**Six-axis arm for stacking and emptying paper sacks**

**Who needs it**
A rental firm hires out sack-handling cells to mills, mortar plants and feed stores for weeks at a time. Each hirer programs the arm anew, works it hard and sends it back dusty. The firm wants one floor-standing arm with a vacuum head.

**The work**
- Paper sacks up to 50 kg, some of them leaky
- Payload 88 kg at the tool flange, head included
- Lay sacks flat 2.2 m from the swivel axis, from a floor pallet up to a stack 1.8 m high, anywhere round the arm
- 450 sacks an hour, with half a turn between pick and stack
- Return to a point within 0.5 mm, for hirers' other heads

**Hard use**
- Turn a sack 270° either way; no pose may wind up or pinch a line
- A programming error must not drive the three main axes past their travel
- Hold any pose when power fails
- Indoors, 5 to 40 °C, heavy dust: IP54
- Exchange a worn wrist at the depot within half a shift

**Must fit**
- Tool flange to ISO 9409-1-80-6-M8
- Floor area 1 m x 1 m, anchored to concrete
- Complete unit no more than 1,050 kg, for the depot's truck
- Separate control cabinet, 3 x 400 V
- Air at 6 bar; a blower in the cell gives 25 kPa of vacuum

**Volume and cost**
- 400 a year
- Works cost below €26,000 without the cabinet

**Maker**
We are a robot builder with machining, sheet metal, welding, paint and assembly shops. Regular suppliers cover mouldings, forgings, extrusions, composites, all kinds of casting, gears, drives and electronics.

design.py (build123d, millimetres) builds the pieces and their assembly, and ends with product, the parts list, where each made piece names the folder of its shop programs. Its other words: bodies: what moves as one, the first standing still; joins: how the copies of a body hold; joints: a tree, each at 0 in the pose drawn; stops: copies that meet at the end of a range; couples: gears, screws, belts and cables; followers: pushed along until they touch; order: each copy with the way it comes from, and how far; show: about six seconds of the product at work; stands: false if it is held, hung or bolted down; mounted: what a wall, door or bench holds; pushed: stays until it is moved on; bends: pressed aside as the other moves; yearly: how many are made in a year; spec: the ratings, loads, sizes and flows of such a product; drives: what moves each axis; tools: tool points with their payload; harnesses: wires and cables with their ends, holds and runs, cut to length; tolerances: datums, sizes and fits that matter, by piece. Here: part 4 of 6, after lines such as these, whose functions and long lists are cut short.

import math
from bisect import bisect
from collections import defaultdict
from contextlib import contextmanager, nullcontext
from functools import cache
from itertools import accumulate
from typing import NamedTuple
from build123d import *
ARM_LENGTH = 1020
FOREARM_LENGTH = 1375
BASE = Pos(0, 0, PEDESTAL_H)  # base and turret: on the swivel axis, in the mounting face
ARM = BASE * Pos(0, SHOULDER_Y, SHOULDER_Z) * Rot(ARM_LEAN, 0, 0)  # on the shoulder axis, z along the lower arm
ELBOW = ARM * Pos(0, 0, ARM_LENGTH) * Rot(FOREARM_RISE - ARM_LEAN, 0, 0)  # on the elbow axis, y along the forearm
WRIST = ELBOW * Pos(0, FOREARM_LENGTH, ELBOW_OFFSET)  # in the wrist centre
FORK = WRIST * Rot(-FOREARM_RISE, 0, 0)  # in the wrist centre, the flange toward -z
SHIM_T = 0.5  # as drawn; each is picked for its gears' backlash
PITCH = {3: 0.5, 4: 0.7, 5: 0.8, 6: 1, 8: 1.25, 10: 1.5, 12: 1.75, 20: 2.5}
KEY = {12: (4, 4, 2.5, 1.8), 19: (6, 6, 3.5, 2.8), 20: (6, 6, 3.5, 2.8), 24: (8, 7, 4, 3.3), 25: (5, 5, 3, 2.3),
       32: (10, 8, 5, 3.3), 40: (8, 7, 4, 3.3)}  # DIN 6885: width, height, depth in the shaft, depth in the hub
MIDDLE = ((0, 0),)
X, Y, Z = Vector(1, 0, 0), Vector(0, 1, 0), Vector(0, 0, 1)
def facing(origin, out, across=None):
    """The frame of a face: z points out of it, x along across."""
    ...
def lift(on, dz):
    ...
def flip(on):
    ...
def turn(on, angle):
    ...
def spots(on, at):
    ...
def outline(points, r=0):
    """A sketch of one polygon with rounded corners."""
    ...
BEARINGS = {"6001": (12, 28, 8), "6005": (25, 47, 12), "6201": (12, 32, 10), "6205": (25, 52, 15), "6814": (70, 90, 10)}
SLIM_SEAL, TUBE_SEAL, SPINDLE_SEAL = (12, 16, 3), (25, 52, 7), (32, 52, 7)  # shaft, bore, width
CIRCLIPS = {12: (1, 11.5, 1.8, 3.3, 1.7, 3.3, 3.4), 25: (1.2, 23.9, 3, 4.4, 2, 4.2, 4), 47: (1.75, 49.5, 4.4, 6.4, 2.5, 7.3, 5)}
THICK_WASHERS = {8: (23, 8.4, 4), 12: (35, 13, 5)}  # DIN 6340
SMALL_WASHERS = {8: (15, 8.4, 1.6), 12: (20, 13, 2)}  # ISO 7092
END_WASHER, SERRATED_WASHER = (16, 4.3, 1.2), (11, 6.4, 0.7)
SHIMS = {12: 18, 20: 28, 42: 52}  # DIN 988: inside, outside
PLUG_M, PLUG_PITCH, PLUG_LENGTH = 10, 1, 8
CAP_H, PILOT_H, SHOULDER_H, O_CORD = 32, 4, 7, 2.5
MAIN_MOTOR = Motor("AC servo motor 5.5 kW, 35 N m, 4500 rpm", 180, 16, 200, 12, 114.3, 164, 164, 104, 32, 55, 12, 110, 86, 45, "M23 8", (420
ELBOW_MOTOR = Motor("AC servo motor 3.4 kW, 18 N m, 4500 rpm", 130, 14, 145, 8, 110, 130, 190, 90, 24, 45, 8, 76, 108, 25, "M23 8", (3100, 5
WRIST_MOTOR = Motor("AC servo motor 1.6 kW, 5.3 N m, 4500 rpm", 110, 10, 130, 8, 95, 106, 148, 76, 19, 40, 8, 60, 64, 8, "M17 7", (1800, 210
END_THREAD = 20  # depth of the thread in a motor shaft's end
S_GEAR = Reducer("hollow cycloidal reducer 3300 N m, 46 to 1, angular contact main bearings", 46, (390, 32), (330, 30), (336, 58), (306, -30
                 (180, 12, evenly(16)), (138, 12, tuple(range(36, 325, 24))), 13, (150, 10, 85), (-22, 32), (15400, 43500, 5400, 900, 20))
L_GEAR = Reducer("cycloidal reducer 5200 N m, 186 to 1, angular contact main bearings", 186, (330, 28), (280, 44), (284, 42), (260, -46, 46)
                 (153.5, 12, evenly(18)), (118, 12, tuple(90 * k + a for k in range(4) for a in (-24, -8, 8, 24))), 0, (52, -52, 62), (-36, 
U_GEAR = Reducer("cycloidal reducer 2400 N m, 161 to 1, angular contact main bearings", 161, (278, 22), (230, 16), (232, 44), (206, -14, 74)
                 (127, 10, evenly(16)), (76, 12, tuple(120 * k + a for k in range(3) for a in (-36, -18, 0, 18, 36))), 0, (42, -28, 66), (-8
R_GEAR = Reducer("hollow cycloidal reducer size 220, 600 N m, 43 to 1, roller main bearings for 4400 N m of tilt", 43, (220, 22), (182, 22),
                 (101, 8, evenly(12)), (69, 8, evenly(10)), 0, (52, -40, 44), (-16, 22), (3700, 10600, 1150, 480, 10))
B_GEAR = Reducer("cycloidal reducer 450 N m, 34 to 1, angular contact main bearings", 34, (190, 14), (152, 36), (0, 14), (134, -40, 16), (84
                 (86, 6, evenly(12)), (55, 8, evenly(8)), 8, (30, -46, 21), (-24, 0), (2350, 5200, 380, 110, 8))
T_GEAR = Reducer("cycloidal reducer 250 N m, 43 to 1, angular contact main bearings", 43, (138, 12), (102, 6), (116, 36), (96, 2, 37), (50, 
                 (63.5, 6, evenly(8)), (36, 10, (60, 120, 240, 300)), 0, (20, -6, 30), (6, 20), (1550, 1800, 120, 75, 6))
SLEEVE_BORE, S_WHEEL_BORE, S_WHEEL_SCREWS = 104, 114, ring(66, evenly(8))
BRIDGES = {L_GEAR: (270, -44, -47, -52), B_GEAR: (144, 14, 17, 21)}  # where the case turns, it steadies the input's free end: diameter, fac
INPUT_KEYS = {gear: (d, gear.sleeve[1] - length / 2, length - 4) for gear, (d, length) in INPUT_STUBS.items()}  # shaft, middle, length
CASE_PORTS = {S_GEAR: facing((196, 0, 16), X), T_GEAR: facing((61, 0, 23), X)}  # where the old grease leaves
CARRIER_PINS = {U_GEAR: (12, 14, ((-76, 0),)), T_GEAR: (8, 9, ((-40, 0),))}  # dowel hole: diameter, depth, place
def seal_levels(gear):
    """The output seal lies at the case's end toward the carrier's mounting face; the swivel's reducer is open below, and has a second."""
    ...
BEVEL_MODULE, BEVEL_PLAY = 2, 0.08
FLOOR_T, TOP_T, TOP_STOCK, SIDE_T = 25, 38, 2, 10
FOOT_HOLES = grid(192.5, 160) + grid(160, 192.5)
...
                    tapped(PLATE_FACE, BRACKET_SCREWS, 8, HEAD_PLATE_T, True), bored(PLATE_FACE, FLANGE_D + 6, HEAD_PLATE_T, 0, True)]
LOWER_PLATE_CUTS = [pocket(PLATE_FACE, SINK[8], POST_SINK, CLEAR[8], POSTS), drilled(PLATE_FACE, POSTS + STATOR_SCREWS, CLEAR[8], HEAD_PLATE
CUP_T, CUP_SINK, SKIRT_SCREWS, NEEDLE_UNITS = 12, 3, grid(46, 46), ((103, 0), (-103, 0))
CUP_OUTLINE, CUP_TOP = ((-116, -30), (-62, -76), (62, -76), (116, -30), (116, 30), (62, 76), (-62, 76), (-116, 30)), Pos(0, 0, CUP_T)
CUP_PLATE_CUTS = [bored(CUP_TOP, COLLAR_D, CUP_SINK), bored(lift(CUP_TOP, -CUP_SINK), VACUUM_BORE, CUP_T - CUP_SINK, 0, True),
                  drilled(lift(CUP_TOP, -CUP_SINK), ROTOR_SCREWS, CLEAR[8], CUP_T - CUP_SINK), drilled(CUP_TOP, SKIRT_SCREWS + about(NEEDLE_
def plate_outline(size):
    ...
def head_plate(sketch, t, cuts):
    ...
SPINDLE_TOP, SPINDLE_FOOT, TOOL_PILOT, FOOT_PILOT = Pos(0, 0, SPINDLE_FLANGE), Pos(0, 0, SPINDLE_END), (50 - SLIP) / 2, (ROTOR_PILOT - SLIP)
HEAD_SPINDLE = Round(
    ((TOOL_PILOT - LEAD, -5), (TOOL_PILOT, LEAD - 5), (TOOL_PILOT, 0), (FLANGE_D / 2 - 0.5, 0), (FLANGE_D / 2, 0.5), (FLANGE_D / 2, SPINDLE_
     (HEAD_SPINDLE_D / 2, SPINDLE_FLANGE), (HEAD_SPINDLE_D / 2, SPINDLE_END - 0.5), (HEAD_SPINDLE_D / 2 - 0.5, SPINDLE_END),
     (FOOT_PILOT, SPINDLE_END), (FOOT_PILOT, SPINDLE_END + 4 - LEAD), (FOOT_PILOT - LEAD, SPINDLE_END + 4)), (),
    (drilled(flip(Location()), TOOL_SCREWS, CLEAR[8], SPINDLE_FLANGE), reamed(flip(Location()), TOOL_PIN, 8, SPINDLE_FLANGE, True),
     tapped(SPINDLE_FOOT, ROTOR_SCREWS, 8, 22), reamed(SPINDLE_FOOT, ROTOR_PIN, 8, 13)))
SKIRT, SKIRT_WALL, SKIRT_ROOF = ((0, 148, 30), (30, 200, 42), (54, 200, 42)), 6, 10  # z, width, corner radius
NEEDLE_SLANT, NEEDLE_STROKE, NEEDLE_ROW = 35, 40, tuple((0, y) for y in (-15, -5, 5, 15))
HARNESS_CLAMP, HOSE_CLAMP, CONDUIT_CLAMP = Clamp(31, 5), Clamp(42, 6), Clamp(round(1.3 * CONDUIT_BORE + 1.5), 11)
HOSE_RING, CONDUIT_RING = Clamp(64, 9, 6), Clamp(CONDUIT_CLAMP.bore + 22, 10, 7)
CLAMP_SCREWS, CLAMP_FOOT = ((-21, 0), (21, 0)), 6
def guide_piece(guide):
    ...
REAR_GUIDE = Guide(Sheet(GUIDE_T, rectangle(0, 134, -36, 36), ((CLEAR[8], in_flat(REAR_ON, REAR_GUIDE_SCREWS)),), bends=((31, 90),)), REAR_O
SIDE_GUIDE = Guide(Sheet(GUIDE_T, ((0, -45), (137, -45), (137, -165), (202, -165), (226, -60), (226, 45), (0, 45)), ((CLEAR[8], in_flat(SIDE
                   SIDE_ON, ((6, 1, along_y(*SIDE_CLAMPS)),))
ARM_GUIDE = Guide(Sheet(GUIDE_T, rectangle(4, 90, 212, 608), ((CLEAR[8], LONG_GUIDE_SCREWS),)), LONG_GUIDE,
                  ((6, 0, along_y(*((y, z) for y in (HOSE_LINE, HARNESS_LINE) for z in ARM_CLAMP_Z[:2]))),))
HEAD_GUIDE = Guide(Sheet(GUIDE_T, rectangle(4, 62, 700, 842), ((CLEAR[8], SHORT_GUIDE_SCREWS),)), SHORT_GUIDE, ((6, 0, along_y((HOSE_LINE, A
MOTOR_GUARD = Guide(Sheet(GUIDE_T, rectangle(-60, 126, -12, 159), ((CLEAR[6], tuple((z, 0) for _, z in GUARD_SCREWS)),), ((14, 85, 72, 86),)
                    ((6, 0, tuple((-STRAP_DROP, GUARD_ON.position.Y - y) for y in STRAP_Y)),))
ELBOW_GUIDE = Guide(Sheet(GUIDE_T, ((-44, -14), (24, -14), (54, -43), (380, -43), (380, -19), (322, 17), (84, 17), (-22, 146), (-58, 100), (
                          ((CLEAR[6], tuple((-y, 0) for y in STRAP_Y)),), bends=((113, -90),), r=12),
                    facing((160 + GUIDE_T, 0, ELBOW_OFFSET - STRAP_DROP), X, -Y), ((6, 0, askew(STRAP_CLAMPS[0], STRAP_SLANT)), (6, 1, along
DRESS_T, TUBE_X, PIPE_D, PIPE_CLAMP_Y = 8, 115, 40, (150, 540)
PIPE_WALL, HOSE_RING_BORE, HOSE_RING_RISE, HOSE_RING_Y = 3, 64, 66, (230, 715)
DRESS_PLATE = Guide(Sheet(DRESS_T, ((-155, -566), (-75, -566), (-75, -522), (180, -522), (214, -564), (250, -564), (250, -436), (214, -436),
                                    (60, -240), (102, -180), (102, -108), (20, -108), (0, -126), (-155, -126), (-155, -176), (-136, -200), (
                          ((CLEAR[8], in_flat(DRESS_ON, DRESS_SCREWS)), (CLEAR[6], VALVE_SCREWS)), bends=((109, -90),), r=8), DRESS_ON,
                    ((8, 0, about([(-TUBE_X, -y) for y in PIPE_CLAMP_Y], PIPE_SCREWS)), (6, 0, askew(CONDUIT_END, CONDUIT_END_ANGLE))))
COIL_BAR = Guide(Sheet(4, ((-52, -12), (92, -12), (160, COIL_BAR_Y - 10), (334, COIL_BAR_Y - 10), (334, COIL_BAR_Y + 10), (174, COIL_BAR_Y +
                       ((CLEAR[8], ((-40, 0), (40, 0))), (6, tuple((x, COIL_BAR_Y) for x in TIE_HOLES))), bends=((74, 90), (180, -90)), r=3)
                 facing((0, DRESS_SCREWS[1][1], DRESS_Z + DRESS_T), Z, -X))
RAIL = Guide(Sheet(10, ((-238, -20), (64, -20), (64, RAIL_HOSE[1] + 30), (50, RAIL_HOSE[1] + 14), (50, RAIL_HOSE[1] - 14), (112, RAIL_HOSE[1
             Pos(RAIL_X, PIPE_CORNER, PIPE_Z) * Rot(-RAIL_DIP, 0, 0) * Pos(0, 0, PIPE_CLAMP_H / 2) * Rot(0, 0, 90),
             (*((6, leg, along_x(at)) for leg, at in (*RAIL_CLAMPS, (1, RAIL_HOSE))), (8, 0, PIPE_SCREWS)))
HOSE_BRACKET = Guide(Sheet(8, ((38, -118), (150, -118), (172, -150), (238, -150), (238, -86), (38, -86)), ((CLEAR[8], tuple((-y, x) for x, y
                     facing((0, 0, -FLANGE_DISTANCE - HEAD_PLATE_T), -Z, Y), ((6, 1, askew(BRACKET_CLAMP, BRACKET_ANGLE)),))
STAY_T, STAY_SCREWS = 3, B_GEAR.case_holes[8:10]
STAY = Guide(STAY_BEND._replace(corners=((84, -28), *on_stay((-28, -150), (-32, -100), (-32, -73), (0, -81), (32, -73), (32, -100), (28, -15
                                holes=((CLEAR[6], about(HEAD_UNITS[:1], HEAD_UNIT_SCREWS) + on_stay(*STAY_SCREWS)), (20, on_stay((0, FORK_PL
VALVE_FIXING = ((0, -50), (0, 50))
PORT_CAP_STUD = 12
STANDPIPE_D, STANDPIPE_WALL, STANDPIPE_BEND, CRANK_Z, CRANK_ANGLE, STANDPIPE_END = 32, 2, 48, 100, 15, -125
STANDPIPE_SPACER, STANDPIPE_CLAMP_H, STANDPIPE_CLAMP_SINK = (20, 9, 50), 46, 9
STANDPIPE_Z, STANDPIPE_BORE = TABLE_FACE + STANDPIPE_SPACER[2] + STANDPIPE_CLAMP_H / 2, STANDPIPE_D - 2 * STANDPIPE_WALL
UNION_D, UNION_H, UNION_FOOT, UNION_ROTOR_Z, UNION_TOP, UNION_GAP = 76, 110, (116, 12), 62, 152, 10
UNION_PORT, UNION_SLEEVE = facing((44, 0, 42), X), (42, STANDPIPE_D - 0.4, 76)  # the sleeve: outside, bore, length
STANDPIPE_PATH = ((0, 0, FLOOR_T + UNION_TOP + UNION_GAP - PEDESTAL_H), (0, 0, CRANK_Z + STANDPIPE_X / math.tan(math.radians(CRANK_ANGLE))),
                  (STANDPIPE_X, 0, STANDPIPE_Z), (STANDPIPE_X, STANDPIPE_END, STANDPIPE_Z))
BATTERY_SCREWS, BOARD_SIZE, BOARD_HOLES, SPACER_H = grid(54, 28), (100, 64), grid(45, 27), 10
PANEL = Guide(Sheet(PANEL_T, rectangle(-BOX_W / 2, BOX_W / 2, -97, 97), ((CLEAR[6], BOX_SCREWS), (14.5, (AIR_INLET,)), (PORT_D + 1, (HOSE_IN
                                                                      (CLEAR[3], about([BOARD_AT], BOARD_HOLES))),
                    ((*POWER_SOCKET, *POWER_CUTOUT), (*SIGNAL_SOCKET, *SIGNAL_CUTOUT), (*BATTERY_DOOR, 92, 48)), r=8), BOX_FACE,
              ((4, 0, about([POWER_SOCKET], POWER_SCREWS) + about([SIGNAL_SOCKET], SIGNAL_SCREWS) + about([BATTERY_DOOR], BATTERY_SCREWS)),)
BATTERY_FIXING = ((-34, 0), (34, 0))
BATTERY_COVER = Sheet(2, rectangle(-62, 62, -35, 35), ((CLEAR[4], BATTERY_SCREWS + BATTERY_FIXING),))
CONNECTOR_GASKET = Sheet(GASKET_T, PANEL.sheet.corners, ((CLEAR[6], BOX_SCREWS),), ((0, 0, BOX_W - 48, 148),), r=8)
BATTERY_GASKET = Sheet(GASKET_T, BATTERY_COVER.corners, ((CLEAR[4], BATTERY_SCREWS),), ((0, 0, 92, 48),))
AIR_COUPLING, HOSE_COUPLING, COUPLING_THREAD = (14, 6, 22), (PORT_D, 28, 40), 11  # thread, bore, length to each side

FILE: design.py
def make_wrist_drum():
    return round_piece(WRIST_DRUM)


def make_trunnion():
    return round_piece(TRUNNION)


def make_bend_cover():
    return round_piece(B_COVER)


def make_tool_flange():
    return round_piece(TOOL_FLANGE)


def make_head_spindle():
    return round_piece(HEAD_SPINDLE)


def make_upper_head_plate():
    return head_plate(plate_outline(UPPER_PLATE_SIZE), HEAD_PLATE_T, UPPER_PLATE_CUTS)


def make_lower_head_plate():
    return head_plate(plate_outline(LOWER_PLATE_SIZE), HEAD_PLATE_T, LOWER_PLATE_CUTS)


def make_cup_plate():
    return head_plate(outline(CUP_OUTLINE, 12), CUP_T, CUP_PLATE_CUTS)


def make_torque_stay():
    return guide_piece(STAY)


def make_rear_guide():
    return guide_piece(REAR_GUIDE)


def make_side_guide():
    return guide_piece(SIDE_GUIDE)


def make_arm_guide():
    return guide_piece(ARM_GUIDE)


def make_head_guide():
    return guide_piece(HEAD_GUIDE)


def make_motor_guard():
    return guide_piece(MOTOR_GUARD)


def make_elbow_guide():
    return guide_piece(ELBOW_GUIDE)


def make_coil_bar():
    return guide_piece(COIL_BAR)


def make_dress_plate():
    return guide_piece(DRESS_PLATE)


def make_conduit_rail():
    return guide_piece(RAIL)


def make_hose_bracket():
    return guide_piece(HOSE_BRACKET)


def make_connector_plate():
    return guide_piece(PANEL)


def make_connector_gasket():
    return sheet_piece(CONNECTOR_GASKET)


def make_battery_gasket():
    return sheet_piece(BATTERY_GASKET)


def make_battery_cover():
    return sheet_piece(BATTERY_COVER)


# ---------------------------------------------------------------- bill of materials
BLUE, BLACK = "#0c42c4 paint", "black paint"
MILD, GEAR_STEEL, BAR_ALLOY, CAST_ALLOY = "mild steel S235", "case-hardening steel 16MnCr5", "aluminium 6061-T6", "aluminium A356"
MADE = [
    (MILD, BLACK, ("Floor plate", "Pedestal side", "Pedestal front", "Pedestal corner", "Pedestal top", "Hand hole cover")),
    ("structural steel S355", BLACK, ("Rear guide", "Side guide", "Arm guide", "Head guide", "Motor guard", "Elbow guide", "Coil bar")),
    ("aluminium 5052-H32", BLACK, ("Dress plate", "Conduit rail", "Hose bracket")),
    ("rubber NBR", "black rubber", ("Connector gasket", "Battery gasket")),
    (MILD, BLUE, ("Core cover",)),
    ("structural steel S355", BLUE, ("Stop plate", "Torque stay")),
    (MILD, "zinc steel", ("Connector plate", "Battery cover")),
    ("structural steel S355", "zinc steel", ("Stop lever", "Swivel dog")),
    (MILD, "blackened steel", ("Cable sleeve",)),
    ("steel C45", "blackened steel", ("Lever pivot",)),
    ("cast iron", BLUE, ("Base",)),
    ("ductile iron", BLUE, ("Turret", "Wrist base", "Wrist fork")),
    (CAST_ALLOY, BLUE, ("Lower arm", "Elbow housing", "Forearm")),
    (BAR_ALLOY, BLUE, ("Motor plate", "Wrist drum", "Bend cover", "Gear cover")),
    (BAR_ALLOY, "aluminium", ("Upper head plate", "Lower head plate", "Head post", "Head spindle", "Cup plate", "Shaft support")),
    (GEAR_STEEL, "steel", ("Swivel wheel", "Swivel pinion", "Roll wheel", "Roll pinion", "Bend wheel", "Bend pinion", "Twist wheel", "Twist pinion", "Upper gear", "Lower gear", "Twist stub")),
    ("alloy steel 42CrMo4", "steel", ("Bend tube", "Bend spindle", "Bend sleeve", "Twist shaft", "Twist sleeve", "Cross shaft", "Lower shaft", "Stop pin", "Elbow pin")),
    ("steel C45", "steel", ("Trunnion", "Cartridge")),
    ("sintered bronze", "bronze", ("Shaft bush",)),
    ("steel C45", "brass", ("Tool flange",)),
    ("stainless steel 304", "stainless steel", ("Dress tube", "Standpipe", "Zero mark")),
    ("FR4", "green", ("Encoder board",))]
PIECES = {name: {"folder": name.lower().replace(" ", "_"), "material": material, "finish": finish} for material, finish, names in MADE for name in names}


def buy(name, sold_as, material=None, finish=None, grams=None, threads=None):
    entry = {"bought": sold_as, "material": material, "finish": finish, "grams": grams, "threads": threads}
    PIECES[name] = {key: value for key, value in entry.items() if value}
    return name


def thread(d, z0, z1, at=MIDDLE, male=False, pitch=0):
    return [{"male": male, "d": d, "pitch": pitch or PITCH[d], "from": [x, y, z0], "to": [x, y, z1]} for x, y in at]


def port_thread(on, d, pitch, depth):
    return [{"male": False, "d": d, "pitch": pitch, "from": list(on.position), "to": list(lift(on, -depth).position)}]


def push_in_threads(ports):
    return [entry for on in ports for entry in port_thread(on, PLUG_M, PLUG_PITCH, PLUG_LENGTH + 3)]


MOTORS = {"Main": MAIN_MOTOR, "Elbow": ELBOW_MOTOR, "Wrist": WRIST_MOTOR}
REDUCERS = {"Swivel": S_GEAR, "Shoulder": L_GEAR, "Elbow": U_GEAR, "Roll": R_GEAR, "Bend": B_GEAR, "Twist": T_GEAR}
MOTOR_PARTS = (("frame", "aluminium", BLACK), ("stator", "steel", "copper"), ("rotor", "steel", "steel"), ("brake", "steel", "blackened steel"),
               ("encoder", "PA6", "grey plastic"), ("bearing", "steel", "steel"), ("seal", "rubber NBR", "black rubber"))
REDUCER_PARTS = (("case", "steel", BLUE), ("carrier", "steel", BLUE), ("input", "steel", "steel"), ("bearing", "steel", "steel"), ("seal", "rubber NBR", "black rubber"))
for title, size in MOTORS.items():
    for (part, material, finish), grams in zip(MOTOR_PARTS, size.grams):
        buy(f"{title} motor {part}", f"{size.name}, 24 V brake {size.brake} N m, absolute encoder", material, finish, grams,
            part == "rotor" and thread(size.end_m, size.shaft_length, size.shaft_length - END_THREAD))
for title, gear in REDUCERS.items():
    tapped_holes = {"carrier": not gear.sunk and thread(gear.carrier_screws[1], gear.carrier[2], gear.carrier[2] - gear.thread, gear.carrier_holes),
                    "input": gear is S_GEAR and thread(6, gear.sleeve[2], gear.sleeve[2] - 14, S_WHEEL_SCREWS),
                    "case": gear in CASE_PORTS and port_thread(CASE_PORTS[gear], PLUG_M, PLUG_PITCH, PLUG_LENGTH + 1)}
    for (part, material, finish), grams in zip(REDUCER_PARTS, gear.grams):
        buy(f"{title} reducer {part}", gear.name, material, finish, grams, tapped_holes.get(part))
for size, (bore, d, width) in BEARINGS.items():
    for ring_name in ("inner", "outer"):
        if size == "6814":
            buy(f"Bearing {size} {ring_name}", f"thin section ball bearing {bore} x {d} x {width}", "steel", "steel", 68)
        else:
            buy(f"Bearing {size} {ring_name}", f"BEARING {size}")
BEVELS = {"Bend bevel pinion": B_BEVEL_PINION, "Bend bevel wheel": B_BEVEL_WHEEL, "Twist bevel pinion": T_BEVEL_PINION, "Twist bevel wheel": T_BEVEL_WHEEL}
for title, gear in BEVELS.items():
    buy(title, f"hardened and ground bevel gear, module {BEVEL_MODULE}, {gear.teeth} teeth, bore {gear.bore} K6 with keyway", "steel", "blackened steel")
CLAMPS = {"Harness clamp": HARNESS_CLAMP, "Hose clamp": HOSE_CLAMP, "Conduit clamp": CONDUIT_CLAMP, "Hose ring": HOSE_RING, "Conduit ring": CONDUIT_RING}
for title, clamp in CLAMPS.items():
    buy(title, f"hinged {title.lower()} on a foot, bore {clamp.bore}", "PA6", "black plastic")
for title, (d, bore, length) in {"Air": AIR_COUPLING, "Hose": HOSE_COUPLING}.items():
    buy(f"{title} coupling", f"bulkhead hose coupling M{d}x1.5, bore {bore}", "aluminium", "aluminium", threads=thread(d, 0, -COUPLING_THREAD, male=True, pitch=1.5))
    buy(f"{title} coupling nut", f"lock nut M{d}x1.5", "brass", "nickel", threads=thread(d, 0, 5, pitch=1.5))
for colour in ("Red", "Black"):
    buy(f"{colour} port cap", "blanking cap M20x1.5", "PA6", f"{colour.lower()} plastic", threads=thread(20, 0, -PORT_CAP_STUD, male=True, pitch=1.5))
buy("Port fitting", "cable gland M20x1.5 with blind insert", "brass", "nickel", 60, thread(20, 0, -PORT_CAP_STUD, male=True, pitch=1.5))
buy("Port cap nut", "lock nut M20x1.5", "brass", "nickel", threads=thread(20, 0, 5, pitch=1.5))
buy("Hose tail", f"hose tail M{PORT_D}x1.5", "aluminium", "aluminium", threads=thread(PORT_D, 0, -COUPLING_THREAD, male=True, pitch=1.5))
buy("Washer M20", "ISO7089 M20")
for m, (d, _, thick) in THICK_WASHERS.items():
    buy(f"Washer M{m}", f"hardened washer DIN6340 M{m}, {d} x {thick}", "steel", "blackened steel")
for m, (d, _, thick) in SMALL_WASHERS.items():
    buy(f"Small washer M{m}", f"hardened washer ISO7092 M{m} 300 HV, {d} x {thick}", "steel", "zinc steel")
for d, outer in SHIMS.items():
    buy(f"Shim {d}", f"shim ring {d} x {outer} x {SHIM_T}, steel, DIN 988", "steel", "steel")
for d, (t, groove, *_) in CIRCLIPS.items():
    buy(f"Circlip {d}", f"{'shaft circlip DIN 471' if groove < d else 'bore circlip DIN 472'} {d} x {t}, groove {groove} x {t + 0.1:g}", "spring steel", "blackened steel")
    PIECES[f"Circlip {d}"]["flexible"] = True
buy("End washer", "large or penny washer M4, 16 x 1.2, zinc steel", "steel", "zinc steel")
buy("Serrated washer", "serrated lock washer DIN 6798 A M6, 11 x 0.7", "spring steel", "zinc steel")
buy("Support washer", "support washer DIN 988, 25 x 35 x 2", "steel", "steel")
buy("Wave spring", "wave spring washer for bearing 6205, 51.6 x 43.5 x 0.6, 100 N", "spring steel", "blackened steel")
buy("Small wave spring", "wave spring washer for bearing 6001, 27.7 x 23.1 x 0.3, 3.5 free, 60 N at 2", "spring steel", "blackened steel")
buy("Snap ring", "shaft snap ring SW 12, 1.2 x 1, groove 11.4 x 1.1", "spring steel", "blackened steel")
PIECES["Snap ring"]["flexible"] = True
buy("Bush O-ring", "ORING {}x{}".format(*BUSH_O_RING), "rubber NBR")
buy("Slim seal", "sealing ring G {} x {} x {}".format(*SLIM_SEAL), "rubber NBR", "black rubber")
for title, size in {"Tube seal": TUBE_SEAL, "Spindle seal": SPINDLE_SEAL}.items():
    buy(title, "rotary shaft seal {} x {} x {}, type A".format(*size), "rubber NBR", "black rubber")
buy("Thrust washer", "thrust washer 12.2 x 20 x 1", "phosphor bronze", "bronze")
buy("Needle bearing", "drawn cup needle bearing HK1210, 12 x 16 x 10", "steel", "steel")
buy("Fork seal", "rotary shaft seal 70 x 85 x 8, type A", "rubber NBR", "black rubber")
for title, sold_as in {"Grease plug": "screw plug DIN908 M10x1", "Flush plug": "taper screw plug DIN906 M10x1"}.items():
    buy(title, sold_as, "steel", "zinc steel", threads=thread(PLUG_M, 0, -PLUG_LENGTH, male=True, pitch=PLUG_PITCH))
buy("Buffer", "urethane bush {1} x {0} x {2}".format(*STOP_BUFFER), "polyurethane", "black plastic")
buy("Lever buffer", "rubber stop buffer 40 x 20 M8, one stud 23 mm", "rubber NR", "black rubber", 55, thread(8, 0, -LEVER_BUFFER[2], male=True))
GROMMETS = {"Harness grommet": (HARNESS_PASS, 30), "Hose grommet": (HOSE_PASS, HOSE_CLAMP.bore + 2)}
for title, (_, bore) in GROMMETS.items():
    buy(title, f"split grommet for a {PASS_D} mm hole, bore {bore}", "rubber NBR", "black rubber")
buy("Sleeve seal", f"rotary shaft seal {SLEEVE_D} x {S_GEAR.sleeve[0]} x 12, type A", "rubber NBR", "black rubber")
buy("Push-in fitting", "push-in fitting M10x1 for 8 mm hose", "brass", "nickel", threads=thread(PLUG_M, 0, -PLUG_LENGTH - 2, male=True, pitch=PLUG_PITCH))
buy("Pipe clamp", "pipe clamp DIN 3015, aluminium body, 40 mm", "aluminium", BLACK)
buy("Standpipe clamp", f"pipe clamp DIN 3015, aluminium body, {STANDPIPE_D} mm", "aluminium", BLACK)
buy("Spacer sleeve", "spacer sleeve {} x {} x {}".format(*STANDPIPE_SPACER), "steel", "blackened steel")
UNION = f"rotary union for vacuum on ball bearings, foot flange, port M{PORT_D}x1.5, {STANDPIPE_D} mm rotor, bore {STANDPIPE_BORE}"
buy("Union housing", UNION, "aluminium", "aluminium", 1400, port_thread(UNION_PORT, PORT_D, 1.5, COUPLING_THREAD + 3))
buy("Union rotor", UNION, "stainless steel 304", "stainless steel", 700)
buy("Union sleeve", f"straight reinforced coupling hose, bore {STANDPIPE_D}, {UNION_SLEEVE[2]} long", "rubber NBR", "black rubber")
buy("Sleeve clamp", "worm-drive hose clamp DIN 3017, 32 to 50 mm, 12 wide", "stainless steel 304", "stainless steel")
buy("Tie mount", "cable tie mount for an M4 screw", "PA6", "white plastic")
buy("Twin ring", f"pipe clamp {PIPE_D} mm with a hose guide ring of {HOSE_RING_BORE} mm", "stainless steel 304", "stainless steel")
buy("Tube plug", f"ribbed plug for {PIPE_D} mm tube", "PP", "black plastic")
buy("Valve block", "valve terminal, four solenoid valves 24 V 1 W", "aluminium", "aluminium", 900, thread(6, 0, 12, VALVE_FIXING))
buy("Vacuum switch", "vacuum switch with display, 24 V", "aluminium", "grey plastic", 320, thread(6, 0, 12, HEAD_UNIT_SCREWS))
buy("Blow-off valve", "blow-off check valve, opens at 1 bar", "aluminium", "aluminium", 420, thread(6, 0, 12, HEAD_UNIT_SCREWS))
NEEDLE_UNIT = f"needle gripper with single-acting air cylinder, stroke {NEEDLE_STROKE}, 200 N at 6 bar"
buy("Needle gripper", NEEDLE_UNIT, "aluminium", "aluminium", 540, thread(6, 0, 12, HEAD_UNIT_SCREWS))
buy("Needle slide", NEEDLE_UNIT, "steel", "steel", 28)
buy("Skirt", "sack suction skirt 200 x 200 on a steel frame", "silicone", "#eeeeea plastic", 620, thread(6, 0, SKIRT_ROOF - 1, SKIRT_SCREWS))
HEAD_UNION_NAME = f"three-way rotary union on ball bearings: vacuum M{PORT_D}x1.5, bore {VACUUM_BORE}, and two ways for air at 6 bar"
buy("Head union stator", HEAD_UNION_NAME, "aluminium", "aluminium", 1750,
    thread(8, 0, 16, STATOR_SCREWS) + port_thread(SUCTION_PORT, PORT_D, 1.5, COUPLING_THREAD + 3) + push_in_threads(SENSE_PORTS + AIR_INLETS))
buy("Head union rotor", HEAD_UNION_NAME, "aluminium", "aluminium", 1200, push_in_threads(AIR_OUTLETS))
buy("Power socket", "heavy-duty bulkhead socket, size 24 B, with gasket, leading earth contact, six earthed screen clamps and modules for 40 A, 690 V", "aluminium", "grey paint", 380)
buy("Signal socket", "heavy-duty bulkhead socket, size 6 B, with gasket and a 24-pole insert for 10 A, 250 V", "aluminium", "grey paint", 170)
buy("Backup battery", "holder with two lithium cells, 3.6 V", "ABS", "black plastic", 60, thread(4, 0, 8, BATTERY_FIXING))
buy("Standoff", "hexagon standoff M3 x 10, female-female", "brass", "brass", threads=thread(3, 0, SPACER_H))

# ---------------------------------------------------------------- assembly, in its order
# Liquid gasket closes the faces of the reducers' carriers, the forearm, the motor plate and the gear cover, and sealant the plugs,
# the fittings and the screws that reach into grease or vacuum. Neither they nor the grease are drawn
PLACES, BODIES, JOINS, STEPS = defaultdict(list), defaultdict(list), [], [[]]


def xyz(v):
    return [round(c, 5) + 0 for c in v]


def out(on):
    return on.z_axis.direction


def place(name, body, *ons):
    """Sets down copies of a piece, and gives their names."""
    copies = [f"{name}-{len(PLACES[name]) + k + 1}" for k in range(len(ons))]
    PLACES[name] += ons
    BODIES[body] += copies
    return copies


def put(copies, way=None, travel=40):
    STEPS[-1].append({"put": copies, **({"from": xyz(way), "travel": travel} if way else {})})


def fit(name, body, on, travel=40, way=None, **joins):
    """Sets down one copy. It comes from its own +z, or from -z if travel is negative; 0 starts a group with it."""
    copy, = place(name, body, on)
    put([copy], travel and (way or out(on) * math.copysign(1, travel)), abs(travel))
    JOINS.extend([copy, other, kind] for kind, other in joins.items())
    return copy


@contextmanager
def group(name, way, travel):
    STEPS.append([])
    yield
    steps = STEPS.pop()
    STEPS[-1].append({"group": name, "steps": steps})
    put([f"@{name}"], way, travel)


def screws(m, length, body, on, at=MIDDLE, overhung=False, locked=False, travel=0):
    copies = place(buy(f"Screw M{m}x{length}" + " with thread lock" * locked, f"ISO4762 M{m}x{length}"), body, *spots(on, at))
    if overhung:
        tucked(copies, on, length + 2)
    else:
        put(copies, out(on), travel or length + 2)


def tucked(copies, on, rise):
    """Pieces under an overhang: each comes in from the side, then goes down on its seat."""
    for copy in copies:
        name, number = copy.rsplit("-", 1)
        aside = PLACES[name][int(number) - 1].position - on.position
        STEPS[-1].append({"put": [copy], "path": [xyz(out(on) * rise), xyz(X * aside.X if out(on) == Z else aside)]})


def washered(m, length, body, on, at, overhung=False):
    """Screws that bear on aluminium, each on a hardened washer."""
    washers = place(f"Small washer M{m}", body, *spots(on, at))
    tucked(washers, on, 2) if overhung else put(washers, out(on), 70)
    screws(m, length, body, lift(on, SMALL_WASHERS[m][2]), at, overhung)


def end_screw(body, on):
    fit("End washer", body, on, 10)
    screws(END_M, 10, body, lift(on, END_WASHER[2]), locked=True)


def dowels(d, length, body, on, at, seat, diamond=False, hardened=False):
    if diamond:
        name = buy(f"Diamond pin {d}x{length}", "hardened " * hardened + f"diamond locating pin {d}x{length}", "steel C45", "steel")
    elif hardened:
        name = buy(f"Dowel {d}x{length}", f"hardened dowel pin ISO 8734, {d} m6 x {length}", "bearing steel 100Cr6", "steel")
    else:
        name = buy(f"Dowel {d}x{length}", f"ISO2338 {d}x{length}")
    pins = place(name, body, *spots(on, at))
    put(pins, out(on), length)
    JOINS.extend([pin, seat, "press"] for pin in pins)


def pin_pair(d, length, body, on, at, seat, hardened=False):
    """A round pin fixes the place, and a diamond pin, relieved toward it, the angle: their distance needn't be held."""
    (x0, y0), (x1, y1) = at
    dowels(d, length, body, on, at[:1], seat, hardened=hardened)
    dowels(d, length, body, turn(on * Pos(x1, y1, 0), math.degrees(math.atan2(y1 - y0, x1 - x0))), MIDDLE, seat, True, hardened)


def o_ring(pilot, body, face, side, travel=0):
    """The ring in the groove round a pilot; side is the way from the face into the groove."""
    bore = round(pilot + 2)
    fit(buy(f"O-ring {bore}", f"ORING {bore}x{O_CORD}", "rubber NBR"), body, lift(face, 0.4 * O_CORD * side), travel or -80 * side)


def grease_plugs(body, *ports, name="Grease plug"):
    for on in ports:
        fit(name, body, on, PLUG_LENGTH + 2)


def key(d, z, length, body, on, copy):
    w, h, _, _ = KEY[d]
    name = buy(f"Key {w}x{length}", f"parallel key DIN6885 A {w} x {h} x {length}", "steel C45", "steel")
    fit(name, body, lift(on, z), 10, on.x_axis.direction, press=copy)


def bearing(size, on, travel, inner, outer):
    """inner and outer: the body of each ring, and the copy that it is pressed on or in, if any."""
    rings = []
    for name, (body, *seats) in (("inner", inner), ("outer", outer)):
        rings += place(f"Bearing {size} {name}", body, on)
        JOINS.extend([rings[-1], seat, "press"] for seat in seats)
    put(rings, out(on) * math.copysign(1, travel), abs(travel))


def reducer(title, case, carrier, drive):
    """Each of the three is a body and a frame. Starts a group; gives the copies of case, carrier and input."""
    gear, name = REDUCERS[title], f"{title} reducer"
    main = [place(f"{name} {part}", *where)[0] for part, where in (("case", case), ("carrier", carrier), ("input", drive))]
    put(main + place(f"{name} bearing", case[0], *(lift(case[1], z) for z in gear.bearings)) + place(f"{name} seal", case[0], *(lift(case[1], z) for z in seal_levels(gear))))
    o_ring(gear.spigot[0], *case, 1)
    if gear in CASE_PORTS:
        grease_plugs(case[0], case[1] * CASE_PORTS[gear])
    return main

def motor(title, body, on, rotor_body, rotor_on, pinion=None, screw_length=0):
    """Fits a motor on the face `on`, with its pinion if it has one; gives the copies of stator, rotor and pinion."""
    size, name, gear = MOTORS[title], f"{title} motor", None
    with group(rotor_body.replace("rotor", "motor"), -out(on), 130):
        fixed = [place(f"{name} {part}", body, on)[0] for part in ("frame", "stator", "brake", "encoder", "bearing", "seal")]
        rotor, = place(f"{name} rotor", rotor_body, rotor_on)
        put([*fixed, rotor])
        o_ring(size.pilot, body, on, -1)
        if pinion:
            gear = fit(pinion[0], rotor_body, lift(rotor_on, SHOULDER_H), 60)
            end = lift(rotor_on, SHOULDER_H + pinion[1].top - pinion[1].recess[1])
            fit(f"Washer M{size.end_m}", rotor_body, end)
            screws(size.end_m, screw_length, rotor_body, lift(end, THICK_WASHERS[size.end_m][2]), locked=True)
    screws(size.m, {10: 25, 14: 30, 16: 35}[size.thick], body, flip(lift(on, -size.thick)), size.holes, locked=True, travel=(size.length + 60) * (size is ELBOW_MOTOR))
    return fixed[1], rotor, gear


def short_shaft(name, shaft, on, bevel, body, housing):
    """Fits a cross shaft in its housing, with its bearings, keys and bevel gear; gives the copies of shaft and bevel."""
    turning, (_, (_, outer, inner), _) = name.lower(), shaft.steps
    bearing("6001", lift(on, inner), 20, (turning, f"{name}-1"), (body, housing))
    copy = fit(name, turning, on, -80)
    fit("Small wave spring", body, lift(on, outer), -30)
    bearing("6001", lift(on, outer - BEARINGS["6001"][2]), -30, (turning, copy), (body,))
    fit("Shim 12", turning, lift(on, -BEVELS[bevel].back - SHIM_T), 20)
    for seat in shaft.keys:
        key(shaft.d, *seat, turning, on, copy)
    gear = fit(bevel, turning, on, 30, press=copy)
    end_screw(turning, lift(on, -BEVELS[bevel].front))
    return copy, gear


def bearing_to(on, other):
    """The angle, about the frame's z, at which another gear's body lies."""
    p = (on.inverse() * lift(other, -10)).position
    return math.degrees(math.atan2(p.Y, p.X))


def meshed(on, teeth, mate, mate_teeth):
    """The frame, turned until the gear on it meshes with the one on mate."""
    tangents = [turn(a, bearing_to(a, b)).y_axis.direction for a, b in ((on, mate), (mate, on))]
    phase = (bearing_to(mate, on) * mate_teeth / 360 + 0.5) % 1
    return turn(on, bearing_to(on, mate) - math.copysign(phase, tangents[0].dot(tangents[1])) * 360 / teeth)


def along(on, other):
    """The frame `on`, turned so that its keyway lies with that of another frame on the same axis."""
    return facing(on.position, out(on), other.x_axis.direction)


HOLDS = {}


def clamp(name, hold, leg, at, angle, inner=True):
    return name, hold, leg, at, angle, inner


def fit_guide(name, piece, body, link, *clamps):
    """Sets down a guide and screws clamps to it, with the hose at an angle in the blank."""
    on, sheet = link * piece.on, piece.sheet
    fit(name, body, on, 0 if clamps else 20)
    for kind, hold, leg, at, angle, inner in clamps:
        foot = on * sheet.leg(leg) * Pos(*at, sheet.t * inner) * Rot(0, 0, angle)
        foot = foot if inner else flip(foot)
        HOLDS[hold] = {"by": fit(kind, body, foot, 20), "at": xyz(lift(foot, CLAMPS[kind].height).position), "along": xyz(foot.x_axis.direction)}
        screws(6, 12, body, lift(foot, CLAMP_FOOT), CLAMP_SCREWS, locked=True)


def guide(name, piece, body, link, screw, *clamps):
    """The guide gets its clamps on the bench, and is then screwed to its link."""
    on = link * piece.on
    with group(name.lower(), out(on), 20) if clamps else nullcontext():
        fit_guide(name, piece, body, link, *clamps)
    if screw:
        screws(*screw, body, lift(on, piece.sheet.t), piece.sheet.holes[0][1], locked=True)


# Pedestal
floor_plate = fit("Floor plate", "base", Location(), 0)
walls = []
for k in range(8):
    on = Rot(0, 0, 45 * k) * (CORNER_PLACE if k % 2 else SIDE_PLACE)
    walls.append(fit("Pedestal corner" if k % 2 else "Pedestal front" if k == 4 else "Pedestal side", "base", on, 40, weld=floor_plate))
pedestal_top = fit("Pedestal top", "base", lift(BASE, -TOP_T))
JOINS += [[wall_plate, other, "weld"] for k, wall_plate in enumerate(walls) for other in (pedestal_top, walls[k - 1])]
dowels(12, 40, "base", lift(BASE, -16), FOOT_PINS, pedestal_top)
with group("rotary union", Z, 60):
    union, union_rotor = place("Union housing", "base", FLOOR_TOP) + place("Union rotor", "turret", FLOOR_TOP)
    put([union, union_rotor])
    union_tail = fit("Hose tail", "base", FLOOR_TOP * UNION_PORT)
    UNION_JOINT = lift(FLOOR_TOP, UNION_TOP + UNION_GAP / 2)
    union_sleeve = fit("Union sleeve", "turret", lift(UNION_JOINT, -UNION_SLEEVE[2] / 2), press=union_rotor)
    for z in (-30, 14):  # the upper one is tightened through the hand hole
        fit("Sleeve clamp", "turret", lift(UNION_JOINT, z), 80, clamp=union_sleeve)
screws(8, 25, "base", lift(FLOOR_TOP, UNION_FOOT[1]), UNION_SCREWS, locked=True)

# Swivel
with group("base and turret", Z, 60):
    base = fit("Base", "base", BASE, 0)
    with group("swivel reducer", Z, 60):
        _, s_carrier, s_input = reducer("Swivel", ("base", BASE * S_CASE), ("turret", BASE * S_CARRIER), ("swivel input", BASE * S_CARRIER))
        s_wheel_on = lift(BASE * S_CARRIER, S_GEAR.sleeve[2])
        s_wheel = fit("Swivel wheel", "swivel input", s_wheel_on)
        screws(6, 25, "swivel input", lift(s_wheel_on, 15), S_WHEEL_SCREWS, locked=True)
        fit("Sleeve seal", "turret", lift(BASE * S_CARRIER, S_GEAR.carrier[1] + 10), -30, press=s_carrier)
    screws(12, 60, "base", lift(BASE * S_CASE, S_GEAR.flange[1]), S_GEAR.case_holes)
    PIVOT = BASE * LEVER_SEAT
    lever_buffers = [fit("Lever buffer", "base", BASE * seat, LEVER_BUFFER[2] + 2) for seat in BUFFER_SEATS]
    fit("Lever pivot", "base", PIVOT)
    stop_lever = fit("Stop lever", "stop lever", lift(PIVOT, PIVOT_COLLAR), 60)
    fit("Washer M12", "base", lift(PIVOT, PIVOT_H))
    screws(12, 60, "base", lift(PIVOT, PIVOT_H + THICK_WASHERS[12][2]), locked=True)
    turret = fit("Turret", "turret", BASE, 80)
    screws(12, 110, "turret", flip(lift(BASE * S_CARRIER, S_GEAR.carrier[1] + S_GEAR.sunk)), S_GEAR.carrier_holes)
tucked(place("Washer M20", "base", *spots(lift(BASE, FOOT_SEAT), FOOT_HOLES)), lift(BASE, FOOT_SEAT), 30)
screws(20, 60, "base", lift(BASE, FOOT_SEAT + 3), FOOT_HOLES, True)
fit("Cable sleeve", "turret", BASE * SLEEVE_SEAT, SLEEVE_LENGTH + 15)
screws(5, 16, "turret", lift(BASE * SLEEVE_SEAT, SLEEVE_FLANGE), SLEEVE_SCREWS)
STANDPIPE_FOOT = BASE * TABLE * Pos(STANDPIPE_X, STANDPIPE_CLAMP_Y, STANDPIPE_SPACER[2])
for on in spots(lift(STANDPIPE_FOOT, -STANDPIPE_SPACER[2]), PIPE_SCREWS):
    fit("Spacer sleeve", "turret", on)
with group("standpipe", Z, TABLE_FACE + 20 - STANDPIPE_PATH[0][2]):
    standpipe = fit("Standpipe", "turret", BASE, 0, press=union_sleeve)
    fit("Standpipe clamp", "turret", STANDPIPE_FOOT, 90, -Y, clamp=standpipe)
screws(8, 100, "turret", lift(STANDPIPE_FOOT, STANDPIPE_CLAMP_H - STANDPIPE_CLAMP_SINK), PIPE_SCREWS, locked=True)
S_MOTOR = flip(BASE * S_MOTOR_SEAT)
s_stator, s_rotor, s_pinion = motor("Main", "turret", S_MOTOR, "swivel rotor", meshed(S_MOTOR, S_PINION.teeth, s_wheel_on, S_WHEEL.teeth), ("Swivel pinion", S_PINION), 20)
grease_plugs("turret", *(BASE * plug for plug in (*TURRET_PLUGS, L_PLUG)))
pin_pair(DOG_PIN_D, 40, "turret", lift(BASE * DOG_SEAT, -20), DOG_PINS, turret, hardened=True)
swivel_dog = fit("Swivel dog", "turret", BASE * DOG_SEAT, 30)
screws(12, 40, "turret", lift(BASE * DOG_SEAT, STOP_T), DOG_SCREWS)

# Shoulder
L_MOTOR = facing((BASE * L_MOTOR_SEAT).position, X, -Z)
with group("lower arm", X, 20):
    lower_arm = fit("Lower arm", "lower arm", ARM, 0)
    with group("shoulder reducer", -X, 60):
        l_case, _, l_input = reducer("Shoulder", ("lower arm", ARM * L_CASE), ("turret", BASE * L_CARRIER), ("shoulder rotor", along(BASE * L_CARRIER, L_MOTOR)))
    screws(12, 50, "lower arm", lift(ARM * L_CASE, L_GEAR.flange[1]), L_GEAR.case_holes)
    fit("Buffer", "lower arm", ARM * STOP_BOSS, 70, glue=fit("Stop pin", "lower arm", ARM * STOP_BOSS, STOP_PIN_SEAT + 5, press=lower_arm))
    fit("Elbow pin", "lower arm", ARM * ELBOW_STOP, ELBOW_PIN_SEAT + 5, press=lower_arm)
    dowels(12, 28, "lower arm", lift(ARM * HEAD_FLOOR, -16), CARRIER_PINS[U_GEAR][2], lower_arm, diamond=True)
    for seat in CORE_SEATS:
        fit("Core cover", "lower arm", ARM * seat)
        screws(5, 12, "lower arm", lift(ARM * seat, CORE_COVER.t), CORE_SCREWS)
    grease_plugs("lower arm", *(ARM * plug for plug in ARM_PLUGS))
screws(12, 45, "turret", BASE * L_MOTOR_SEAT, L_GEAR.carrier_holes)
l_stator, l_rotor, _ = motor("Main", "turret", L_MOTOR, "shoulder rotor", L_MOTOR)

# Elbow and roll
U_MOTOR = ELBOW * facing((U_MOTOR_X, 0, 0), X, -Y)
AXIS = ELBOW * ROLL
with group("elbow", -X, 40):
    elbow = fit("Elbow housing", "elbow", ELBOW, 0)
    with group("elbow reducer", X, 60):
        u_case, u_carrier, u_input = reducer("Elbow", ("elbow", ELBOW * U_CASE), ("lower arm", ARM * U_CARRIER), ("elbow rotor", along(ELBOW * U_CASE, U_MOTOR)))
    u_flange, holes = lift(ELBOW * U_CASE, U_GEAR.flange[1]), U_GEAR.case_holes
    put(place("Stop plate", "elbow", u_flange, lift(u_flange, STOP_PLATE.t) * Rot(0, 180, 0)), X)
    screws(10, 50, "elbow", lift(u_flange, STOP_PLATE.t), holes[:2] + holes[6:8])
    screws(10, 40, "elbow", u_flange, holes[2:6] + holes[8:])
    with group("roll reducer", out(AXIS), 100):
        r_case, r_carrier, r_input = reducer("Roll", ("elbow", ELBOW * R_CASE), ("forearm", ELBOW * R_CASE), ("roll input", ELBOW * R_CASE))
        key(*INPUT_KEYS[R_GEAR], "roll input", ELBOW * R_CASE, r_input)
    screws(8, 40, "elbow", lift(ELBOW * R_CASE, R_GEAR.flange[1]), R_GEAR.case_holes)
    grease_plugs("elbow", ELBOW * ELBOW_PLUG, ELBOW * DISC_PLUG)
washered(12, 50, "lower arm", ARM * HEAD_SEATS, U_GEAR.carrier_holes)
u_stator, u_rotor, _ = motor("Elbow", "elbow", U_MOTOR, "elbow rotor", U_MOTOR)
r_wheel = fit("Roll wheel", "roll input", flip(lift(AXIS, R_WHEEL_Y)), 100, press=r_input)
fit("Tube seal", "forearm", flip(lift(ELBOW * R_CASE, sum(R_GEAR.carrier[2:] + R_GEAR.pilot[1:]) - 1)), -20, press=r_carrier)
forearm = fit("Forearm", "forearm", AXIS, 20)
washered(8, 35, "forearm", AXIS * ROOT_SEATS, R_GEAR.carrier_holes, True)

# The two long shafts are built on the bench, and go in from behind
with group("long shafts", -out(AXIS), T_SHAFT.end - CASE_Y + 10):
    tube = fit("Bend tube", "bend tube", AXIS, 0)
    fit("Slim seal", "bend tube", flip(lift(AXIS, B_TUBE.start + B_TUBE.seats[0])), 10, press=tube)
    with group("twist shaft", out(AXIS), TUBE_FRONT - T_SHAFT.start + 10):
        t_shaft = fit("Twist shaft", "twist shaft", AXIS, 0)
        for y, behind, ahead in zip(BUSHES_Y, T_SHAFT.snaps[::2], T_SHAFT.snaps[1::2]):
            fit("Snap ring", "twist shaft", lift(AXIS, behind), SHAFT_FRONT - y + 5, snap=t_shaft)
            with group(f"bush at {y}", out(AXIS), SHAFT_FRONT - y + 5):
                fit("Shaft bush", "bend tube", lift(AXIS, y), 0)
                for z, travel in zip(BUSH_O_RINGS_Z, (-10, 10)):
                    fit("Bush O-ring", "bend tube", lift(AXIS, y + z), travel, press=tube)
            fit("Snap ring", "twist shaft", lift(AXIS, ahead), SHAFT_FRONT - y + 5, snap=t_shaft)
    fit("Circlip 12", "twist shaft", lift(AXIS, REAR_SEAT), -45, snap=t_shaft)
    fit("Circlip 25", "bend tube", lift(AXIS, TUBE_CLIP), -70, snap=tube)
    bearing("6005", lift(AXIS, B_WHEEL_Y + REAR_WASHER[2]), -70, ("bend tube", tube), ("roll input",))
    fit("Support washer", "bend tube", lift(AXIS, B_WHEEL_Y), -60)
    key(B_TUBE.d, *B_TUBE.keys[0], "bend tube", AXIS, tube)
    b_wheel = fit("Bend wheel", "bend tube", flip(lift(AXIS, B_WHEEL_Y)), 60, press=tube)
    bearing("6201", lift(AXIS, B_WHEEL_Y - B_WHEEL.top), -45, ("twist shaft", t_shaft), ("bend tube", b_wheel))
    fit("Shim 12", "twist shaft", lift(AXIS, T_WHEEL_Y + T_WHEEL.top), -30)
    key(T_SHAFT.d, *T_SHAFT.keys[0], "twist shaft", AXIS, t_shaft)
    t_wheel = fit("Twist wheel", "twist shaft", lift(AXIS, T_WHEEL_Y), -30, press=t_shaft)
SUPPORT = lift(AXIS, SUPPORT_Y)
fit("Circlip 25", "bend tube", flip(lift(SUPPORT, SUPPORT_LIP)), -95, snap=tube)
with group("shaft support", out(AXIS), 95):
    support = fit("Shaft support", "forearm", SUPPORT, 0, press=forearm)
    bearing("6005", lift(SUPPORT, SUPPORT_LIP), 30, ("bend tube",), ("forearm", support))
    fit("Circlip 47", "forearm", lift(SUPPORT, SUPPORT_CLIP), 15, snap=support)
fit("Circlip 25", "bend tube", lift(SUPPORT, SUPPORT_CLIP), 80, snap=tube)

# Wrist: each gear is turned to mesh with the one before it
CENTRE = lift(AXIS, FOREARM_LENGTH)
B_BEVEL = meshed(WRIST * facing((0, 0, 0), -X), B_BEVEL_WHEEL.teeth, CENTRE, B_BEVEL_PINION.teeth)
CROSS_BEVEL = meshed(WRIST * facing((0, 0, 0), X), T_BEVEL_WHEEL.teeth, CENTRE, T_BEVEL_PINION.teeth)
UPPER = flip(lift(CROSS_BEVEL, TRUNNION_END))
LOWER = meshed(FORK * facing((TRUNNION_END, 0, -DROP), -X), LOWER_GEAR.teeth, UPPER, UPPER_GEAR.teeth)
LOWER_BEVEL = flip(lift(LOWER, TRUNNION_END))
T_BEVEL = meshed(FORK * facing((0, 0, -DROP), Z), T_BEVEL_WHEEL.teeth, LOWER_BEVEL, T_BEVEL_PINION.teeth)
with group("wrist", out(AXIS), SHAFT_FRONT - FOREARM_TIP + 20):
    wrist_base = fit("Wrist base", "forearm", WRIST, 0)
    grease_plugs("forearm", *(WRIST * plug for plug in HUB_PLUGS), name="Flush plug")
    width = BEARINGS["6205"][2]
    with group("wrist shafts", -out(AXIS), 165):
        spindle = fit("Bend spindle", "bend tube", CENTRE, 0)
        rear_needle = SPINDLE.start + SPINDLE.seats[0] - NEEDLE[2]
        for z, travel in ((rear_needle, -20), (SPINDLE.end - SPINDLE.seats[1], 20)):
            fit("Needle bearing", "bend tube", lift(CENTRE, z), travel, press=spindle)
        fit("Slim seal", "bend tube", lift(CENTRE, rear_needle - SLIM_SEAL[2]), -10, press=spindle)
        bearing("6205", lift(CENTRE, COLLAR_FRONT), 50, ("bend tube", spindle), ("forearm",))
        key(SPINDLE.d, *SPINDLE.keys[0], "bend tube", CENTRE, spindle)
        fit("Wave spring", "forearm", lift(CENTRE, COLLAR_FRONT + width))
        b_bevel_pinion = fit("Bend bevel pinion", "bend tube", CENTRE, 50, press=spindle)
        with group("twist stub", out(AXIS), 200):
            stub = fit("Twist stub", "twist shaft", CENTRE, 0)
            fit("Thrust washer", "twist shaft", lift(CENTRE, SPINDLE.end + THRUST_PLAY), 30)
            fit("Shim 12", "twist shaft", lift(CENTRE, -T_BEVEL_PINION.back - SHIM_T), 30)
            key(STUB.d, *STUB.keys[0], "twist shaft", CENTRE, stub)
            t_bevel_pinion = fit("Twist bevel pinion", "twist shaft", CENTRE, 30, press=stub)
            end_screw("twist shaft", lift(CENTRE, STUB.end))
        fit("Thrust washer", "twist shaft", lift(CENTRE, STUB_CLIP), -35)
        fit("Circlip 12", "twist shaft", flip(lift(CENTRE, STUB_CLIP)), 35, snap=stub)
        fit("Twist sleeve", "twist shaft", lift(AXIS, T_SHAFT.spline[1] - 2), -25, glue=stub)
    fit("Spindle seal", "forearm", lift(CENTRE, COLLAR_FRONT - SPINDLE_COLLAR + 2), -110, press=wrist_base)
    bearing("6205", lift(CENTRE, COLLAR_FRONT - SPINDLE_COLLAR - width), -90, ("bend tube", spindle), ("forearm",))
    fit("Bend sleeve", "bend tube", lift(AXIS, B_TUBE.spline[1] - 2), -70, glue=spindle)
    fit("Shim 42", "forearm", lift(AXIS, FOREARM_TIP + DRUM_LENGTH + DRUM_SPIGOT), -100)
    fit("Wrist drum", "forearm", lift(AXIS, FOREARM_TIP), -100)
    screws(8, 30, "forearm", lift(AXIS, FOREARM_TIP + DRUM_LENGTH + WRIST_FLANGE), WRIST_SCREWS, True)
    fork = fit("Wrist fork", "fork", FORK, -180)
    with group("bend reducer", X, 90):
        b_case, _, b_input = reducer("Bend", ("fork", FORK * B_CASE), ("forearm", WRIST * B_CASE), ("bend input", along(WRIST * B_CASE, B_BEVEL)))
        fit("Shim 20", "bend input", lift(B_BEVEL, -B_BEVEL_WHEEL.back - SHIM_T), 30)
        key(*INPUT_KEYS[B_GEAR], "bend input", along(WRIST * B_CASE, B_BEVEL), b_input)
        b_bevel_wheel = fit("Bend bevel wheel", "bend input", B_BEVEL, 30, press=b_input)
    screws(8, 60, "forearm", lift(WRIST * B_CASE, B_GEAR.carrier[2] - B_GEAR.sunk), B_GEAR.carrier_holes)
    cover_on = lift(FORK * B_CASE, B_GEAR.flange[1])
    o_ring(BRIDGES[B_GEAR][0], "fork", cover_on, 1, 80)
    fit("Bend cover", "fork", cover_on)
    screws(6, 35, "fork", lift(cover_on, B_COVER_T), [at for at in B_GEAR.case_holes if at not in STAY_SCREWS])
    grease_plugs("fork", *spots(cover_on * B_COVER_TOP, B_COVER_PLUGS))
    trunnion_on = WRIST * HUB_LEFT_FACE
    with group("trunnion", -X, 90):
        trunnion = fit("Trunnion", "forearm", trunnion_on, 0)
        cross_shaft, cross_bevel = short_shaft("Cross shaft", CROSS_SHAFT, CROSS_BEVEL, "Twist bevel wheel", "forearm", trunnion)
    screws(5, 35, "forearm", lift(trunnion_on, TRUNNION_H - 6), TRUNNION_SCREWS)
    fit("Fork seal", "fork", lift(FORK * CHEEK_FLOOR, -21), 60, press=fork)
    bearing("6814", lift(FORK * CHEEK_FLOOR, -12), 60, ("forearm", trunnion), ("fork", fork))
    with group("cartridge", -X, 100):
        cartridge = fit("Cartridge", "fork", FORK * CARTRIDGE_SEAT, 0)
        lower_shaft, lower_bevel = short_shaft("Lower shaft", LOWER_SHAFT, LOWER_BEVEL, "Twist bevel pinion", "fork", cartridge)
    screws(4, 12, "fork", lift(FORK * CARTRIDGE_SEAT * CARTRIDGE_TOP, -CARTRIDGE.cuts[0].depth), CARTRIDGE_SCREWS, locked=True)
    upper_gear = fit("Upper gear", "cross shaft", UPPER, 40, press=cross_shaft)
    end_screw("cross shaft", lift(UPPER, UPPER_GEAR.top))
    lower_gear = fit("Lower gear", "lower shaft", LOWER, 40, press=lower_shaft)
    end_screw("lower shaft", lift(LOWER, LOWER_GEAR.top))
    fit("Gear cover", "fork", FORK * CHEEK)
    screws(5, 16, "fork", lift(FORK * CHEEK, GEAR_COVER_T - GEAR_COVER_SINK), CHEEK_SCREWS)
    grease_plugs("fork", FORK * FORK_PLUG, *spots(lift(FORK * CHEEK, GEAR_COVER_T), GEAR_COVER_PLUGS))
    with group("twist reducer", -Z, 50):
        t_case, t_carrier, t_input = reducer("Twist", ("fork", FORK * T_CASE), ("flange", FORK * T_CASE), ("twist input", along(FORK * T_CASE, T_BEVEL)))
        fit("Shim 12", "twist input", lift(T_BEVEL, -T_BEVEL_WHEEL.back - SHIM_T), 30)
        key(*INPUT_KEYS[T_GEAR], "twist input", along(FORK * T_CASE, T_BEVEL), t_input)
        t_bevel_wheel = fit("Twist bevel wheel", "twist input", T_BEVEL, 30, press=t_input)
    screws(6, 20, "fork", lift(FORK * T_CASE, T_GEAR.flange[1]), T_GEAR.case_holes)
    flange_on = lift(FORK * T_CASE, T_GEAR.carrier[2])
    tool_flange = fit("Tool flange", "flange", flange_on)
    dowels(8, 20, "flange", lift(flange_on, -8), CARRIER_PINS[T_GEAR][2], tool_flange, diamond=True)
    screws(10, 25, "flange", lift(flange_on, FLANGE_T - TOOL_FLANGE.cuts[0].depth), T_GEAR.carrier_holes, locked=True)
washered(8, 35, "forearm", AXIS * TIP_SEATS, DRUM_SCREWS, True)

# Wrist drive behind the elbow
BACK = ELBOW * CASE_BACK
pin_pair(8, 24, "elbow", lift(BACK, -10), PLATE_PINS, elbow)
fit("Motor plate", "elbow", BACK)
screws(8, 30, "elbow", BACK * PLATE_TOP, PLATE_SCREWS)
grease_plugs("elbow", BACK * PLATE_PLUG)
R_MOTOR, B_MOTOR, T_MOTOR = (flip(turn(on, angle)) for on, angle in zip(spots(BACK * PLATE_TOP, WRIST_MOTORS), (135, 45, 135)))

r_stator, r_rotor, r_pinion = motor("Wrist", "elbow", R_MOTOR, "roll rotor", meshed(R_MOTOR, R_PINION.teeth, AXIS, R_WHEEL.teeth), ("Roll pinion", R_PINION), 70)
b_stator, b_rotor, b_pinion = motor("Wrist", "elbow", B_MOTOR, "bend rotor", meshed(B_MOTOR, B_PINION.teeth, AXIS, B_WHEEL.teeth), ("Bend pinion", B_PINION), 50)
t_stator, t_rotor, t_pinion = motor("Wrist", "elbow", T_MOTOR, "twist rotor", meshed(T_MOTOR, T_PINION.teeth, AXIS, T_WHEEL.teeth), ("Twist pinion", T_PINION), 25)
for name, on in zip(("Red port cap", "Port fitting", "Black port cap", "Black port cap"), spots(ELBOW * NECK_PORT_FACE, NECK_PORTS)):
    fit(name, "elbow", on, PORT_CAP_STUD + 2)
fit("Tie mount", "elbow", ELBOW * TIE_MOUNT, 10)
screws(4, 12, "elbow", lift(ELBOW * TIE_MOUNT, 3), TIE_MOUNT_SCREW, locked=True)

# Zero marks, bonded on in line when the robot is calibrated
for body, copy, on in (
        ("base", base, mark(BASE, MARK_RIB_R, MARK_RIBS[1], 194, BASE_PARTING)), ("turret", turret, mark(BASE, MARK_LUG_R, MARK_RIBS[1], 255)),
        ("turret", turret, mark(BASE * SHOULDER, WALL_D / 2, -35, 73)), ("lower arm", l_case, mark(ARM * L_CASE, L_GEAR.flange[0] / 2, -35, 17)),
        ("lower arm", lower_arm, mark(ARM * facing((0, 0, ARM_LENGTH), X), HEAD_D / 2, 135, -6, SHANK_MID)), ("elbow", u_case, mark(ELBOW * U_CASE, U_GEAR.body[0] / 2, 135, 34)),
        ("elbow", r_case, mark(ELBOW * R_CASE, R_GEAR.body[0] / 2, -90, 38)), ("forearm", forearm, mark(AXIS, ROOT_D / 2, -90, FOREARM_ROOT + ROOT_FLANGE / 2)),
        ("forearm", wrist_base, mark(WRIST * HUB_RIGHT_FACE, WRIST_HUB_D / 2, 90, -10)), ("fork", fork, mark(FORK * B_CASE, B_GEAR.flange[0] / 2, 0, -20)),
        ("fork", t_case, mark(FORK * T_CASE, T_GEAR.body[0] / 2, 90, 26)), ("flange", tool_flange, mark(flange_on, FLANGE_D / 2, 90, FLANGE_T / 2))):
    fit("Zero mark", body, on, 5, glue=copy)

# Sack head
HEAD_ON = lift(flange_on, FLANGE_T)
UNION_ON = HEAD_ON * HEAD_UNION
dowels(8, 24, "flange", lift(HEAD_ON, -10), TOOL_PIN, tool_flange, diamond=True)
with group("head spindle", -Z, 30):
    head_spindle = fit("Head spindle", "flange", HEAD_ON, 0)
    dowels(8, 20, "flange", lift(HEAD_ON * SPINDLE_FOOT, -12), ROTOR_PIN, head_spindle)
screws(8, 25, "flange", HEAD_ON * SPINDLE_TOP, TOOL_SCREWS, locked=True)
